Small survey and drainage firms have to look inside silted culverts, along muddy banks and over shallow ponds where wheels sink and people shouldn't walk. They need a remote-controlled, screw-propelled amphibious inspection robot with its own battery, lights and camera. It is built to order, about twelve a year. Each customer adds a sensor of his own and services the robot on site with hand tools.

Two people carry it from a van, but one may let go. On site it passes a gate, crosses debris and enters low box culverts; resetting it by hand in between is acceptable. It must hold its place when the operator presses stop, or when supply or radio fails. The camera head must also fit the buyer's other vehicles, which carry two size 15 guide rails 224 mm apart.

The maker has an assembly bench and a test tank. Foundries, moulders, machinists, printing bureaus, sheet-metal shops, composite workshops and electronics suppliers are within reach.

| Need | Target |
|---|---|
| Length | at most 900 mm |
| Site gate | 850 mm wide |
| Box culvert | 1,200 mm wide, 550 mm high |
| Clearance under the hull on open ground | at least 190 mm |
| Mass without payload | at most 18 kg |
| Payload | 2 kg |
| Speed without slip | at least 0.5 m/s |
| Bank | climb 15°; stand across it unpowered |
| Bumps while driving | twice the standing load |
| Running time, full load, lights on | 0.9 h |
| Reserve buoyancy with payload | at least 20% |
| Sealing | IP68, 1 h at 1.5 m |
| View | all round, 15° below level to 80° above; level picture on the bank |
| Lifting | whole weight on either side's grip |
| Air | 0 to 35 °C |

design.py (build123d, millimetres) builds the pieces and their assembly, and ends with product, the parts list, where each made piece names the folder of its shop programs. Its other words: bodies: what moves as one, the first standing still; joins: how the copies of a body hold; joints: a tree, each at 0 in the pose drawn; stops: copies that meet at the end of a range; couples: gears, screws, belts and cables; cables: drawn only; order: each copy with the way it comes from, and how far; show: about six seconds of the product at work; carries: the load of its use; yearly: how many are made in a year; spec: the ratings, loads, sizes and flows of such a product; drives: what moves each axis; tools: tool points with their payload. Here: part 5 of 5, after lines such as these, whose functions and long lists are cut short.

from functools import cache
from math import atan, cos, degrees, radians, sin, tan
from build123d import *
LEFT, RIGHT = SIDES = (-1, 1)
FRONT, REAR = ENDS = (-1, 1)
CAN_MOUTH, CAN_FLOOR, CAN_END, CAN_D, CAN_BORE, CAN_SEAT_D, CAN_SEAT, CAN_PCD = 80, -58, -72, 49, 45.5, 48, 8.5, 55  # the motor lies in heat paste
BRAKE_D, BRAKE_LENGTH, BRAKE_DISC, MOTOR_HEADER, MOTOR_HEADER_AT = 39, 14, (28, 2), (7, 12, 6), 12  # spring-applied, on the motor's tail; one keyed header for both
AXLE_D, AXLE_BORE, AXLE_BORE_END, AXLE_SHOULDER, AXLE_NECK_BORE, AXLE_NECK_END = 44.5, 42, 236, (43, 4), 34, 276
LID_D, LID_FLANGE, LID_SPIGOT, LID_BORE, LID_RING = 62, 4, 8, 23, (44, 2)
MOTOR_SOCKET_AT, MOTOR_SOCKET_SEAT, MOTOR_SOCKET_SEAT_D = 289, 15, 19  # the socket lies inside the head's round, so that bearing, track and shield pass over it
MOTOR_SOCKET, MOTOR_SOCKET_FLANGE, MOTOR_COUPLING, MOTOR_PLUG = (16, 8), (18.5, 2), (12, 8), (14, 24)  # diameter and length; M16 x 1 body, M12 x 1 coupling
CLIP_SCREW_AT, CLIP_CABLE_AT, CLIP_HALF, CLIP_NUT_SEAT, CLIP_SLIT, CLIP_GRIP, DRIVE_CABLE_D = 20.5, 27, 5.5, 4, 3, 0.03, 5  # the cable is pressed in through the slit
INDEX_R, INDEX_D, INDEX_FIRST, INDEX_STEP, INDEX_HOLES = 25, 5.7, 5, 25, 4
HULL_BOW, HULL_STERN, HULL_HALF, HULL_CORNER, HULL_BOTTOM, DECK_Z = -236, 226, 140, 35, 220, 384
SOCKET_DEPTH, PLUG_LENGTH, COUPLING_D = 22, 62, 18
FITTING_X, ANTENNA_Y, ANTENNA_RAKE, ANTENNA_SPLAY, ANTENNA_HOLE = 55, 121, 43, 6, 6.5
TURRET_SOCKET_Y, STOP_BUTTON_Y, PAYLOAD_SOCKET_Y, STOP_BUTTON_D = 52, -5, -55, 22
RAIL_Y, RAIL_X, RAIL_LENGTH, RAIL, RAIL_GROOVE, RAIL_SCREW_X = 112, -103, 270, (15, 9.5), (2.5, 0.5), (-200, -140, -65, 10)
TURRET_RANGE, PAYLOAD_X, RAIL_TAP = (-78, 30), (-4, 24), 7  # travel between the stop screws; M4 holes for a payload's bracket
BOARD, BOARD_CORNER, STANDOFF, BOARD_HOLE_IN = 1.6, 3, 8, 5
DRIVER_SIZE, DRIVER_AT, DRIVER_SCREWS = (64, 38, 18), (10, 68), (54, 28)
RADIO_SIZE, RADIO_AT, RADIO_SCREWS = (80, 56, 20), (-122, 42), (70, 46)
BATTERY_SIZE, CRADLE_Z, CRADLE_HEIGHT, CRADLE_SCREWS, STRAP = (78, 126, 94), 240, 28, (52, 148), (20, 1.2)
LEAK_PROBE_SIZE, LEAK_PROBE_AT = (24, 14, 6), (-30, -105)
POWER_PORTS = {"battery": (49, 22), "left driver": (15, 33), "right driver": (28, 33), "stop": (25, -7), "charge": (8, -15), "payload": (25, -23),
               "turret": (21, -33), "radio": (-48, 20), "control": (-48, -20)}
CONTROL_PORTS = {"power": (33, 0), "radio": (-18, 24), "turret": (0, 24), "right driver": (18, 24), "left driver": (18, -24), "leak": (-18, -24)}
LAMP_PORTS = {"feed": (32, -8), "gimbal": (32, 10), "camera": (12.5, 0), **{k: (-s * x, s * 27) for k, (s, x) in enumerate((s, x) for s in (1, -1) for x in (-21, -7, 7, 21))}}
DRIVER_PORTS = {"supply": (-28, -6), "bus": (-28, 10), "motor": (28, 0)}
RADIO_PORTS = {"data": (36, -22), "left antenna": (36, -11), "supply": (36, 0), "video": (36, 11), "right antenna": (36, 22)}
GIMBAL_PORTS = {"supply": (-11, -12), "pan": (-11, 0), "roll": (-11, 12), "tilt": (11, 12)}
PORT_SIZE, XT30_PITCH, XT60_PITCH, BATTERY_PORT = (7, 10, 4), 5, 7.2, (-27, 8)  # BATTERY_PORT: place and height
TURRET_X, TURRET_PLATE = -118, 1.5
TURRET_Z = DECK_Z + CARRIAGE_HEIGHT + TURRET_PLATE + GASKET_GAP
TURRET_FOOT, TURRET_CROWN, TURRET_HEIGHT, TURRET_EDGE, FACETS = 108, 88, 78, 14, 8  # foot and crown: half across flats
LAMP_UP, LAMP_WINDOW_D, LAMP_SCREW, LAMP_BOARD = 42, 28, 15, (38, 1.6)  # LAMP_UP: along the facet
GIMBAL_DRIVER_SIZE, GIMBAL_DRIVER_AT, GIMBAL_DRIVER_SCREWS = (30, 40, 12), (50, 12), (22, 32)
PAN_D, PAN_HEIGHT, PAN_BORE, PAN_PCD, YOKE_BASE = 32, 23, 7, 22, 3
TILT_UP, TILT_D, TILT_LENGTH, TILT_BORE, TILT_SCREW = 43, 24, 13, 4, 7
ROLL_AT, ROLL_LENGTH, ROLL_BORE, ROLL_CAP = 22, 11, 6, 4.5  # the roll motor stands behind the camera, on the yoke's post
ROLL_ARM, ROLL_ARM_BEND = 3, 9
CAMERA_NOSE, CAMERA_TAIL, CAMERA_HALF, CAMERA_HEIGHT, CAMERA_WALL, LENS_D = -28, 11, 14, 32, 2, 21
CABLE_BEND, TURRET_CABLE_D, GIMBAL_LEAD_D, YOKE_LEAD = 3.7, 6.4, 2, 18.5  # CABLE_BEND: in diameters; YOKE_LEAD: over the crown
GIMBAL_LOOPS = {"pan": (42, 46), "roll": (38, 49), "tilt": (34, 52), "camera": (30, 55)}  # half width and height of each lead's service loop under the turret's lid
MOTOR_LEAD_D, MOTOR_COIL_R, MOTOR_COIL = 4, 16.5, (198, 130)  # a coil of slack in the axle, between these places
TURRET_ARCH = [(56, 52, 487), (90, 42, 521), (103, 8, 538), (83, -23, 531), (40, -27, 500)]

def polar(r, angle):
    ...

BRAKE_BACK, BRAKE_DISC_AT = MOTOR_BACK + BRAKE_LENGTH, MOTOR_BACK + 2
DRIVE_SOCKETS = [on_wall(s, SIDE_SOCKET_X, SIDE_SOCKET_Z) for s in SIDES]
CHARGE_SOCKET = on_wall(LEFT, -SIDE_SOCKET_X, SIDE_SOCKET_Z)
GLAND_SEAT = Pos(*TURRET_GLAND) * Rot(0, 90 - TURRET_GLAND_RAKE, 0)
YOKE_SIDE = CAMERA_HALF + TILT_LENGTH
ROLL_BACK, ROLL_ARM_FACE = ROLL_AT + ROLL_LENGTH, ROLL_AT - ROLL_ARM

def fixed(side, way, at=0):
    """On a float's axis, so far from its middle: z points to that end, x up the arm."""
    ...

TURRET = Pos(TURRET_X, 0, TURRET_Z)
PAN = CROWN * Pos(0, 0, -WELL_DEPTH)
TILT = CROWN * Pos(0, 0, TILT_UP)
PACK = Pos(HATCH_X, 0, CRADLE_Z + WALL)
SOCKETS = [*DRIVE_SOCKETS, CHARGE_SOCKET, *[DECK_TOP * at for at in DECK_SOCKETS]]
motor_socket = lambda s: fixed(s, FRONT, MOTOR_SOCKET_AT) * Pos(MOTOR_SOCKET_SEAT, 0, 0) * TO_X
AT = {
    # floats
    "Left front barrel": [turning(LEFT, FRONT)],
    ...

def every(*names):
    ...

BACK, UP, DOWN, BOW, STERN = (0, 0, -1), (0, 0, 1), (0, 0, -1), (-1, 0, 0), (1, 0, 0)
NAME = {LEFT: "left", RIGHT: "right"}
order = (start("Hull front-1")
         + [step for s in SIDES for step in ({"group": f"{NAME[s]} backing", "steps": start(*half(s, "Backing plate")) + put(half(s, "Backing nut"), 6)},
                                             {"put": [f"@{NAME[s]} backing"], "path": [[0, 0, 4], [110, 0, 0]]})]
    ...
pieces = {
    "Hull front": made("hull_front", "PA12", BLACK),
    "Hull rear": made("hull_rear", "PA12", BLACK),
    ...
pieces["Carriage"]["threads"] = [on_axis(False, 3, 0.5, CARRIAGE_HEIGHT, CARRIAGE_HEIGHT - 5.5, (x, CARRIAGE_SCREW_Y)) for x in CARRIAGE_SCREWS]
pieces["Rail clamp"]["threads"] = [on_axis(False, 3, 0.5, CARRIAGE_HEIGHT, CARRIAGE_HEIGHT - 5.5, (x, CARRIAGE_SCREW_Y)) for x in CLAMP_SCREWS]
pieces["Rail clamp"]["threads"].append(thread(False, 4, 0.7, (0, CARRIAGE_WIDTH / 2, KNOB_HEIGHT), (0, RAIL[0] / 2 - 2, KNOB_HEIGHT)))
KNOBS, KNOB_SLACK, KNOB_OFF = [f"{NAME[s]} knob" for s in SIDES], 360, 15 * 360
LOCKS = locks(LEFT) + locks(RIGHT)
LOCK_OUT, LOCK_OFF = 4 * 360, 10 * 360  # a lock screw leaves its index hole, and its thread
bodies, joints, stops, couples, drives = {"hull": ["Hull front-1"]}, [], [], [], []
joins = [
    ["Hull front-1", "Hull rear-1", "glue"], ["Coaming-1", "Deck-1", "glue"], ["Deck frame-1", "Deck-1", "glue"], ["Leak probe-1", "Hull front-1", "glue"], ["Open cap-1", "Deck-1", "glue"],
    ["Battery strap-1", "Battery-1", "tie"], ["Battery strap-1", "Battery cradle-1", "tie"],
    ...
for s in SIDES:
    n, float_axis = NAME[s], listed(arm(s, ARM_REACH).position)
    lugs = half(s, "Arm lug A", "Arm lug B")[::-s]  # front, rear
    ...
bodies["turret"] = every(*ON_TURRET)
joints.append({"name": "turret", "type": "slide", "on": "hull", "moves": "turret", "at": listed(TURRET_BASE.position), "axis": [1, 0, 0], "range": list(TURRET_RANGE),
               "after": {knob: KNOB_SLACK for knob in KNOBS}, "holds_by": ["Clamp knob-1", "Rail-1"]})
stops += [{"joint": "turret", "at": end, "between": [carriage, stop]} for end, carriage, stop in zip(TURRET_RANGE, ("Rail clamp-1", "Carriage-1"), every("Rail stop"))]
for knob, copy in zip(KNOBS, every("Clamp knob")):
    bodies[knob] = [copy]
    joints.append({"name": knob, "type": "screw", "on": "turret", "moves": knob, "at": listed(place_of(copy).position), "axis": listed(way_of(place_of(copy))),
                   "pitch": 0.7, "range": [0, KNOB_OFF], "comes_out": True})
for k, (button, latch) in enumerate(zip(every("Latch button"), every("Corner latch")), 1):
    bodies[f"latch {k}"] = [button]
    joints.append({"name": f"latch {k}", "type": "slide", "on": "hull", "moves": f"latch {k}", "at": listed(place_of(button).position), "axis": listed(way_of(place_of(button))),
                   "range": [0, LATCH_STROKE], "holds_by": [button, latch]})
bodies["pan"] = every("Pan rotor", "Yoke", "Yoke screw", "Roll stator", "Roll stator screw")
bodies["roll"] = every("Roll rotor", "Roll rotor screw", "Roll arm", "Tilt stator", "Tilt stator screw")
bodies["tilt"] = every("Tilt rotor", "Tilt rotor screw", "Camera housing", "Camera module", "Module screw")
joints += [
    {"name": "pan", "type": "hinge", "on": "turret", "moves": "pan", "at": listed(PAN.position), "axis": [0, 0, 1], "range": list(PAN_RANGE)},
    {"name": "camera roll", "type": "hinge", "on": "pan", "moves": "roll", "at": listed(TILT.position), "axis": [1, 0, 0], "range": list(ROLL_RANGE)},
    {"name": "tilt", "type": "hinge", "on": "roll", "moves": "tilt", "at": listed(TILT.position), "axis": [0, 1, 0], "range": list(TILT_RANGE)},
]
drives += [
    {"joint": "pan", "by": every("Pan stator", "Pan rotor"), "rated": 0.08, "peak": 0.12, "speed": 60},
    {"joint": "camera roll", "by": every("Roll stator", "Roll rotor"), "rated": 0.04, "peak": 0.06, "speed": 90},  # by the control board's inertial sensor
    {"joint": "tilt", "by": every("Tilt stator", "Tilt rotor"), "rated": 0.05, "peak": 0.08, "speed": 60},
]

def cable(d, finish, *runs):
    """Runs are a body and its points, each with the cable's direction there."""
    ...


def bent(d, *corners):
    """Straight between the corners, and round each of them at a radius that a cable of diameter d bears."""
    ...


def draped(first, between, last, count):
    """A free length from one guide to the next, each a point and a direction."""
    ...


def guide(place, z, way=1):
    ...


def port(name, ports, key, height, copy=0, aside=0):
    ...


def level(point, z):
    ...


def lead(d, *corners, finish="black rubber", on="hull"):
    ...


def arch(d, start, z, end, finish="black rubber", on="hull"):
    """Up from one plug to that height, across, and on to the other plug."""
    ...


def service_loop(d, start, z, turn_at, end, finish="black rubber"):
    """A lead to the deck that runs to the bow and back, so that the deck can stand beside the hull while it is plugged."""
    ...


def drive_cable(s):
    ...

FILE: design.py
def motor_lead(s):
    """From the socket in the axle's head to the motor's header. Its coil lets the axle stand 100 off the can while it is plugged."""
    inside = lambda x, y, at: (fixed(s, FRONT, at) * Pos(x, y, 0)).position
    floor, (first, last), quarters = MOTOR_LEAD_D / 2 + 1 - LID_BORE / 2, MOTOR_COIL, 6
    neck = bent(MOTOR_LEAD_D, guide(motor_socket(s), -MOTOR_SOCKET[1])[0], inside(floor, 0, MOTOR_SOCKET_AT), inside(floor, 0, AXLE_BORE_END))
    header = (inside(-MOTOR_HEADER_AT, 0, CAN_FLOOR + BRAKE_BACK + MOTOR_HEADER[2]), Vector(STERN))
    coil = [inside(*polar(MOTOR_COIL_R, 270 + 90 * k), first + (last - first) * k / quarters) for k in range(quarters + 1)]
    coil.insert(0, inside(*polar(MOTOR_COIL_R - 3, 205), (AXLE_BORE_END + first) / 2 - 3))
    return cable(MOTOR_LEAD_D, "black rubber", (f"{NAME[s]} arm", neck + draped(neck[-1], coil, header, 24) + [header]))


def turret_cable():
    plug, mouth = guide(SOCKETS[3], PLUG_LENGTH), guide(TURRET * GLAND_SEAT, 22, -1)
    feed = lamps("feed")
    inside = bent(TURRET_CABLE_D, mouth[0], guide(TURRET * GLAND_SEAT, -24)[0], level(feed, TURRET_Z + 48), feed)
    return cable(TURRET_CABLE_D, "black rubber", ("hull", [plug]), ("turret", draped(plug, TURRET_ARCH, mouth, 14) + inside))


def lid_loop(key, start, end):
    """Up from a plug on the turret's floor, round the pan axis and up to the lid, which can so be lifted 120 to reach the plug."""
    half_width, height = GIMBAL_LOOPS[key]
    z = TURRET_Z + height
    loop = [(TURRET_X + i * half_width, j * half_width, z) for i, j in ((0, 1), (-1, 1), (-1, -1), (0, -1))]
    return "turret", bent(GIMBAL_LEAD_D, start, level(start, z), *loop, level(end, z), end)


def gimbal_lead(key, start, y, *ends):
    """A thin lead of several cores through the hollow pan shaft, in which it twists, and the yoke's tunnel to the back of the roll motor; y keeps it beside the others."""
    at = lambda x, y, z: TILT.position + Vector(x, y, z)
    behind_cap, tunnel = ROLL_BACK + ROLL_CAP + 5, YOKE_LEAD - TILT_UP
    ends = [[at(*point) for point in run] for run in ends]
    yoke = [at(0, y, -TILT_UP), at(0, y, tunnel)] + ([at(behind_cap, y, tunnel), level(at(behind_cap, y, 0), ends[0][0].Z)] if ends[1:] else [])
    runs = zip(("pan", "roll", "tilt"), (yoke + ends[0], *ends[1:]))
    return cable(GIMBAL_LEAD_D, "black rubber", lid_loop(key, start, PAN.position + Vector(0, y, 0)), *[(body, bent(GIMBAL_LEAD_D, *run)) for body, run in runs])


power = lambda key, aside=0: port("Power board", POWER_PORTS, key, BOARD, 0, aside)
control = lambda key: port("Control board", CONTROL_PORTS, key, BOARD)
lamps = lambda key: port("Lamp board", LAMP_PORTS, key, BOARD)
driver = lambda s, key, aside=0: port("Motor driver", DRIVER_PORTS, key, DRIVER_SIZE[2] + PORT_SIZE[2], s == RIGHT, aside)
radio = lambda key: port("Radio", RADIO_PORTS, key, RADIO_SIZE[2] + PORT_SIZE[2])
gimbal = lambda key: port("Gimbal driver", GIMBAL_PORTS, key, GIMBAL_DRIVER_SIZE[2] + PORT_SIZE[2])
behind = lambda socket, depth=0, at=(0, 0): (socket * Pos(*at, -SOCKET_DEPTH - depth)).position
lamp_plug = lambda k, depth=0: (AT["Lamp"][k] * Pos(LAMP_BOARD[0] / 2 + 4.5, 0, -LAMP_BOARD[1] - 6 - depth)).position
POLES = ((-1, "red rubber"), (1, "black rubber"))
STATOR_Y, ARM_LEAD_X, ARM_LEAD_Y = TILT_LENGTH / 3 - YOKE_SIDE, ROLL_ARM_FACE - 1.1, -YOKE_SIDE - ROLL_ARM - 6.5
IN_ROLL_STATOR, IN_ROLL_ROTOR = ROLL_BACK - 3.5, ROLL_AT + 4

# Rails
#   PACK   battery, 21.6 V (18 to 25.2), 30 A fuse: 4 mm2 leads and XT60 plugs to the power board; charged through the left socket, a diode that keeps its pins dead, and a 5 A fuse
#   DRIVE  from PACK through the 30 A contactor: 1.5 mm2 leads and XT30 plugs to each motor driver, 6.6 A running and 14 A peak
#   AUX    from PACK through a 7.5 A fuse and the stop button, 3 A: converters; turret socket behind a 3 A fuse, payload socket behind a 2 A fuse
#   12 V   1 A converter on the power board for the radio and the contactor's coil; a second on the lamp board for the gimbal driver and the camera
#   5 V    1 A converter on the power board for the control board, which makes its own 3.3 V
# Loads and sensors
#   screw motors with their Hall sensors, thermistors and brakes: a motor driver each, by an inner lead, the side socket, the grey drive cable
#     (3 x 0.75 + 8 x 0.08 mm2, with a plug at each end), the socket in the axle and its lead; CAN from the control board
#   brakes: each driver's brake output, from DRIVE, lifts the 18 V coil with 0.3 A and holds it with 2 W; they fall when DRIVE does
#   pan, roll and tilt motors and their encoders: gimbal driver, by a lead each, through the hollow shafts on the way; CAN by the turret cable
#   camera: lamp board, through all three hollow shafts; video by the turret cable to the radio, and by coaxial leads to the antennas
#   eight lamps: dimmer on the lamp board, a twin lead each
#   leak probe: input of the control board, twin lead
#   stop button: twin lead to the power board; it opens AUX, so the contactor drops and the brakes fall. The controller's watchdog opens the coil too.
cables = [
    drive_cable(LEFT), drive_cable(RIGHT), motor_lead(LEFT), motor_lead(RIGHT), turret_cable(),
    *[arch(4, (PACK * Pos(BATTERY_PORT[0], pole * XT60_PITCH / 2, BATTERY_SIZE[2] + BATTERY_PORT[1])).position, 361, power("battery", pole * XT60_PITCH / 2), colour) for pole, colour in POLES],
    *[arch(3, power(f"{NAME[s]} driver", pole * XT30_PITCH / 2), 331 + 2 * pole * s, driver(s, "supply", pole * XT30_PITCH / 2), colour) for s in SIDES for pole, colour in POLES],
    *[lead(DRIVE_CABLE_D, driver(s, "motor"), level(driver(s, "motor"), 336), behind(socket, 38), behind(socket), finish="#9a9ca6 rubber") for s, socket in zip(SIDES, DRIVE_SOCKETS)],
    service_loop(4, power("stop"), 333, (-20, 20), Vector(FITTING_X, STOP_BUTTON_Y, DECK_Z - 32)),
    service_loop(4, power("turret"), 343, (-10, 45), behind(SOCKETS[3], at=(0, 5))),
    service_loop(4, power("payload"), 343, (-25, -70), behind(SOCKETS[4])),
    lead(4, power("charge"), level(power("charge"), 338), (-20, -100, 334), behind(CHARGE_SOCKET, 22), behind(CHARGE_SOCKET)),
    arch(3, power("control"), 320, control("power")),
    arch(3, power("radio"), 324, radio("supply")),
    arch(3, control("radio"), 324, radio("data")),
    service_loop(3, control("turret"), 348, (-30, 35), behind(SOCKETS[3], at=(-5, -2))),
    *[arch(3, control(f"{NAME[s]} driver"), 328, driver(s, "bus")) for s in SIDES],
    arch(2.5, control("leak"), 316, (AT["Leak probe"][0] * Pos(0, 0, LEAK_PROBE_SIZE[2])).position),
    service_loop(2.5, radio("video"), 338, (30, 65), behind(SOCKETS[3], at=(5, -2))),
    *[service_loop(2.5, radio(f"{NAME[s]} antenna"), 353, (s * 60, s * 100), Vector(FITTING_X, s * ANTENNA_Y, DECK_Z - 16), "#b08050 rubber") for s in SIDES],
    *[lead(2.5, lamps(k), level(lamps(k), TURRET_Z + 30), lamp_plug(k, 16), lamp_plug(k), on="turret") for k in range(FACETS)],
    arch(2.5, lamps("gimbal"), TURRET_Z + 27, gimbal("supply"), on="turret"),
    cable(GIMBAL_LEAD_D, "black rubber", lid_loop("pan", gimbal("pan"), PAN.position + Vector(PAN_PCD / 2, 0, 0))),
    gimbal_lead("roll", gimbal("roll"), -2.4, [(IN_ROLL_STATOR, -2.4, YOKE_LEAD - TILT_UP), (IN_ROLL_STATOR, -2.4, -TILT_D / 2)]),
    gimbal_lead("tilt", gimbal("tilt"), -0.4, [(IN_ROLL_STATOR, -0.4, -1)],
                [(IN_ROLL_ROTOR, -0.4, -1), (ARM_LEAD_X, -0.4, -1), (ARM_LEAD_X, STATOR_Y + 6, -1), (TILT_D / 2 - 0.1, STATOR_Y, -1)]),
    gimbal_lead("camera", lamps("camera"), 1.6, [(IN_ROLL_STATOR, 1.6, 1)],
                [(IN_ROLL_ROTOR, 1.6, 1), (ARM_LEAD_X, 1.6, 1), (ARM_LEAD_X, ARM_LEAD_Y, 1), (0, ARM_LEAD_Y, 0), (0, -YOKE_SIDE, 0)],
                [(0, -CAMERA_HALF - 2, 0), (0, 4 + CAMERA_WALL - CAMERA_HALF, 0)]),
]

product = {
    "name": "Screw-propelled amphibious inspection robot",
    "yearly": 12,
    "pieces": pieces,
    "bodies": bodies,
    "joins": joins,
    "joints": joints,
    "stops": stops,
    "couples": couples,
    "drives": drives,
    "tools": [{"on": "Rail-1", "at": [sum(PAYLOAD_X) / 2, LEFT * RAIL_Y, DECK_Z + RAIL[1]], "payload_kg": 2}],  # its bracket is screwed to the rails' rear ends
    "cables": cables,
    "order": order,
    "show": [
        {"light": True, "seconds": 0.2},
        {"move": {"left screw": -900, "right screw": 900, "pan": 140, "camera roll": -20, "tilt": -35}, "seconds": 2.4, "steady": True},
        {"move": {"left screw": -360, "right screw": 1440, "pan": 48, "camera roll": 20, "tilt": 30}, "seconds": 1.6, "steady": True},
        {"move": {"pan": 0, "camera roll": 0, "tilt": 0, **{lock: LOCK_OUT for lock in LOCKS}, **{knob: KNOB_SLACK for knob in KNOBS}}, "seconds": 0.8},
        {"move": {"left arm": INDEX_STEP, "right arm": INDEX_STEP, "turret": -60}, "seconds": 0.8},
        {"move": {"left arm": 0, "right arm": 0, "turret": 0}, "seconds": 0.7},
        {"move": {screw: 0 for screw in LOCKS + KNOBS}, "seconds": 0.4},
    ],
    "carries": [{"on": every("Rail"), "newtons": 20}],
    # Power and hours are those at rated torque with all lamps lit.
    # IP68 is for an hour under 1.5 m of water, which presses with 15 kPa. The prints are sealed with epoxy, their O-ring seats milled, the fittings bedded.
    # Six screws draw the deck onto its ledge against 280 N of sponge. Of its 2.3 squeeze, print (0.25), sheet (0.3) and sag (0.3) leave 1.45, or 25 kPa;
    # hatch and turret are screwed down to stops, and keep 0.95 of 1.5. The water presses all three further shut.
    "spec": {"grams": 16500, "volts": 21.6, "watts": 330, "ip": 68, "run_hours": 0.9,
             "loads": [{"on": every("Handle")[0], "newtons": 182, "way": [0, 0, 1]},
                       *[{"joint": f"{NAME[s]} {joint}", "newton_metres": torque} for s in SIDES for joint, torque in (("screw", 12), ("arm", 41))]]},
}
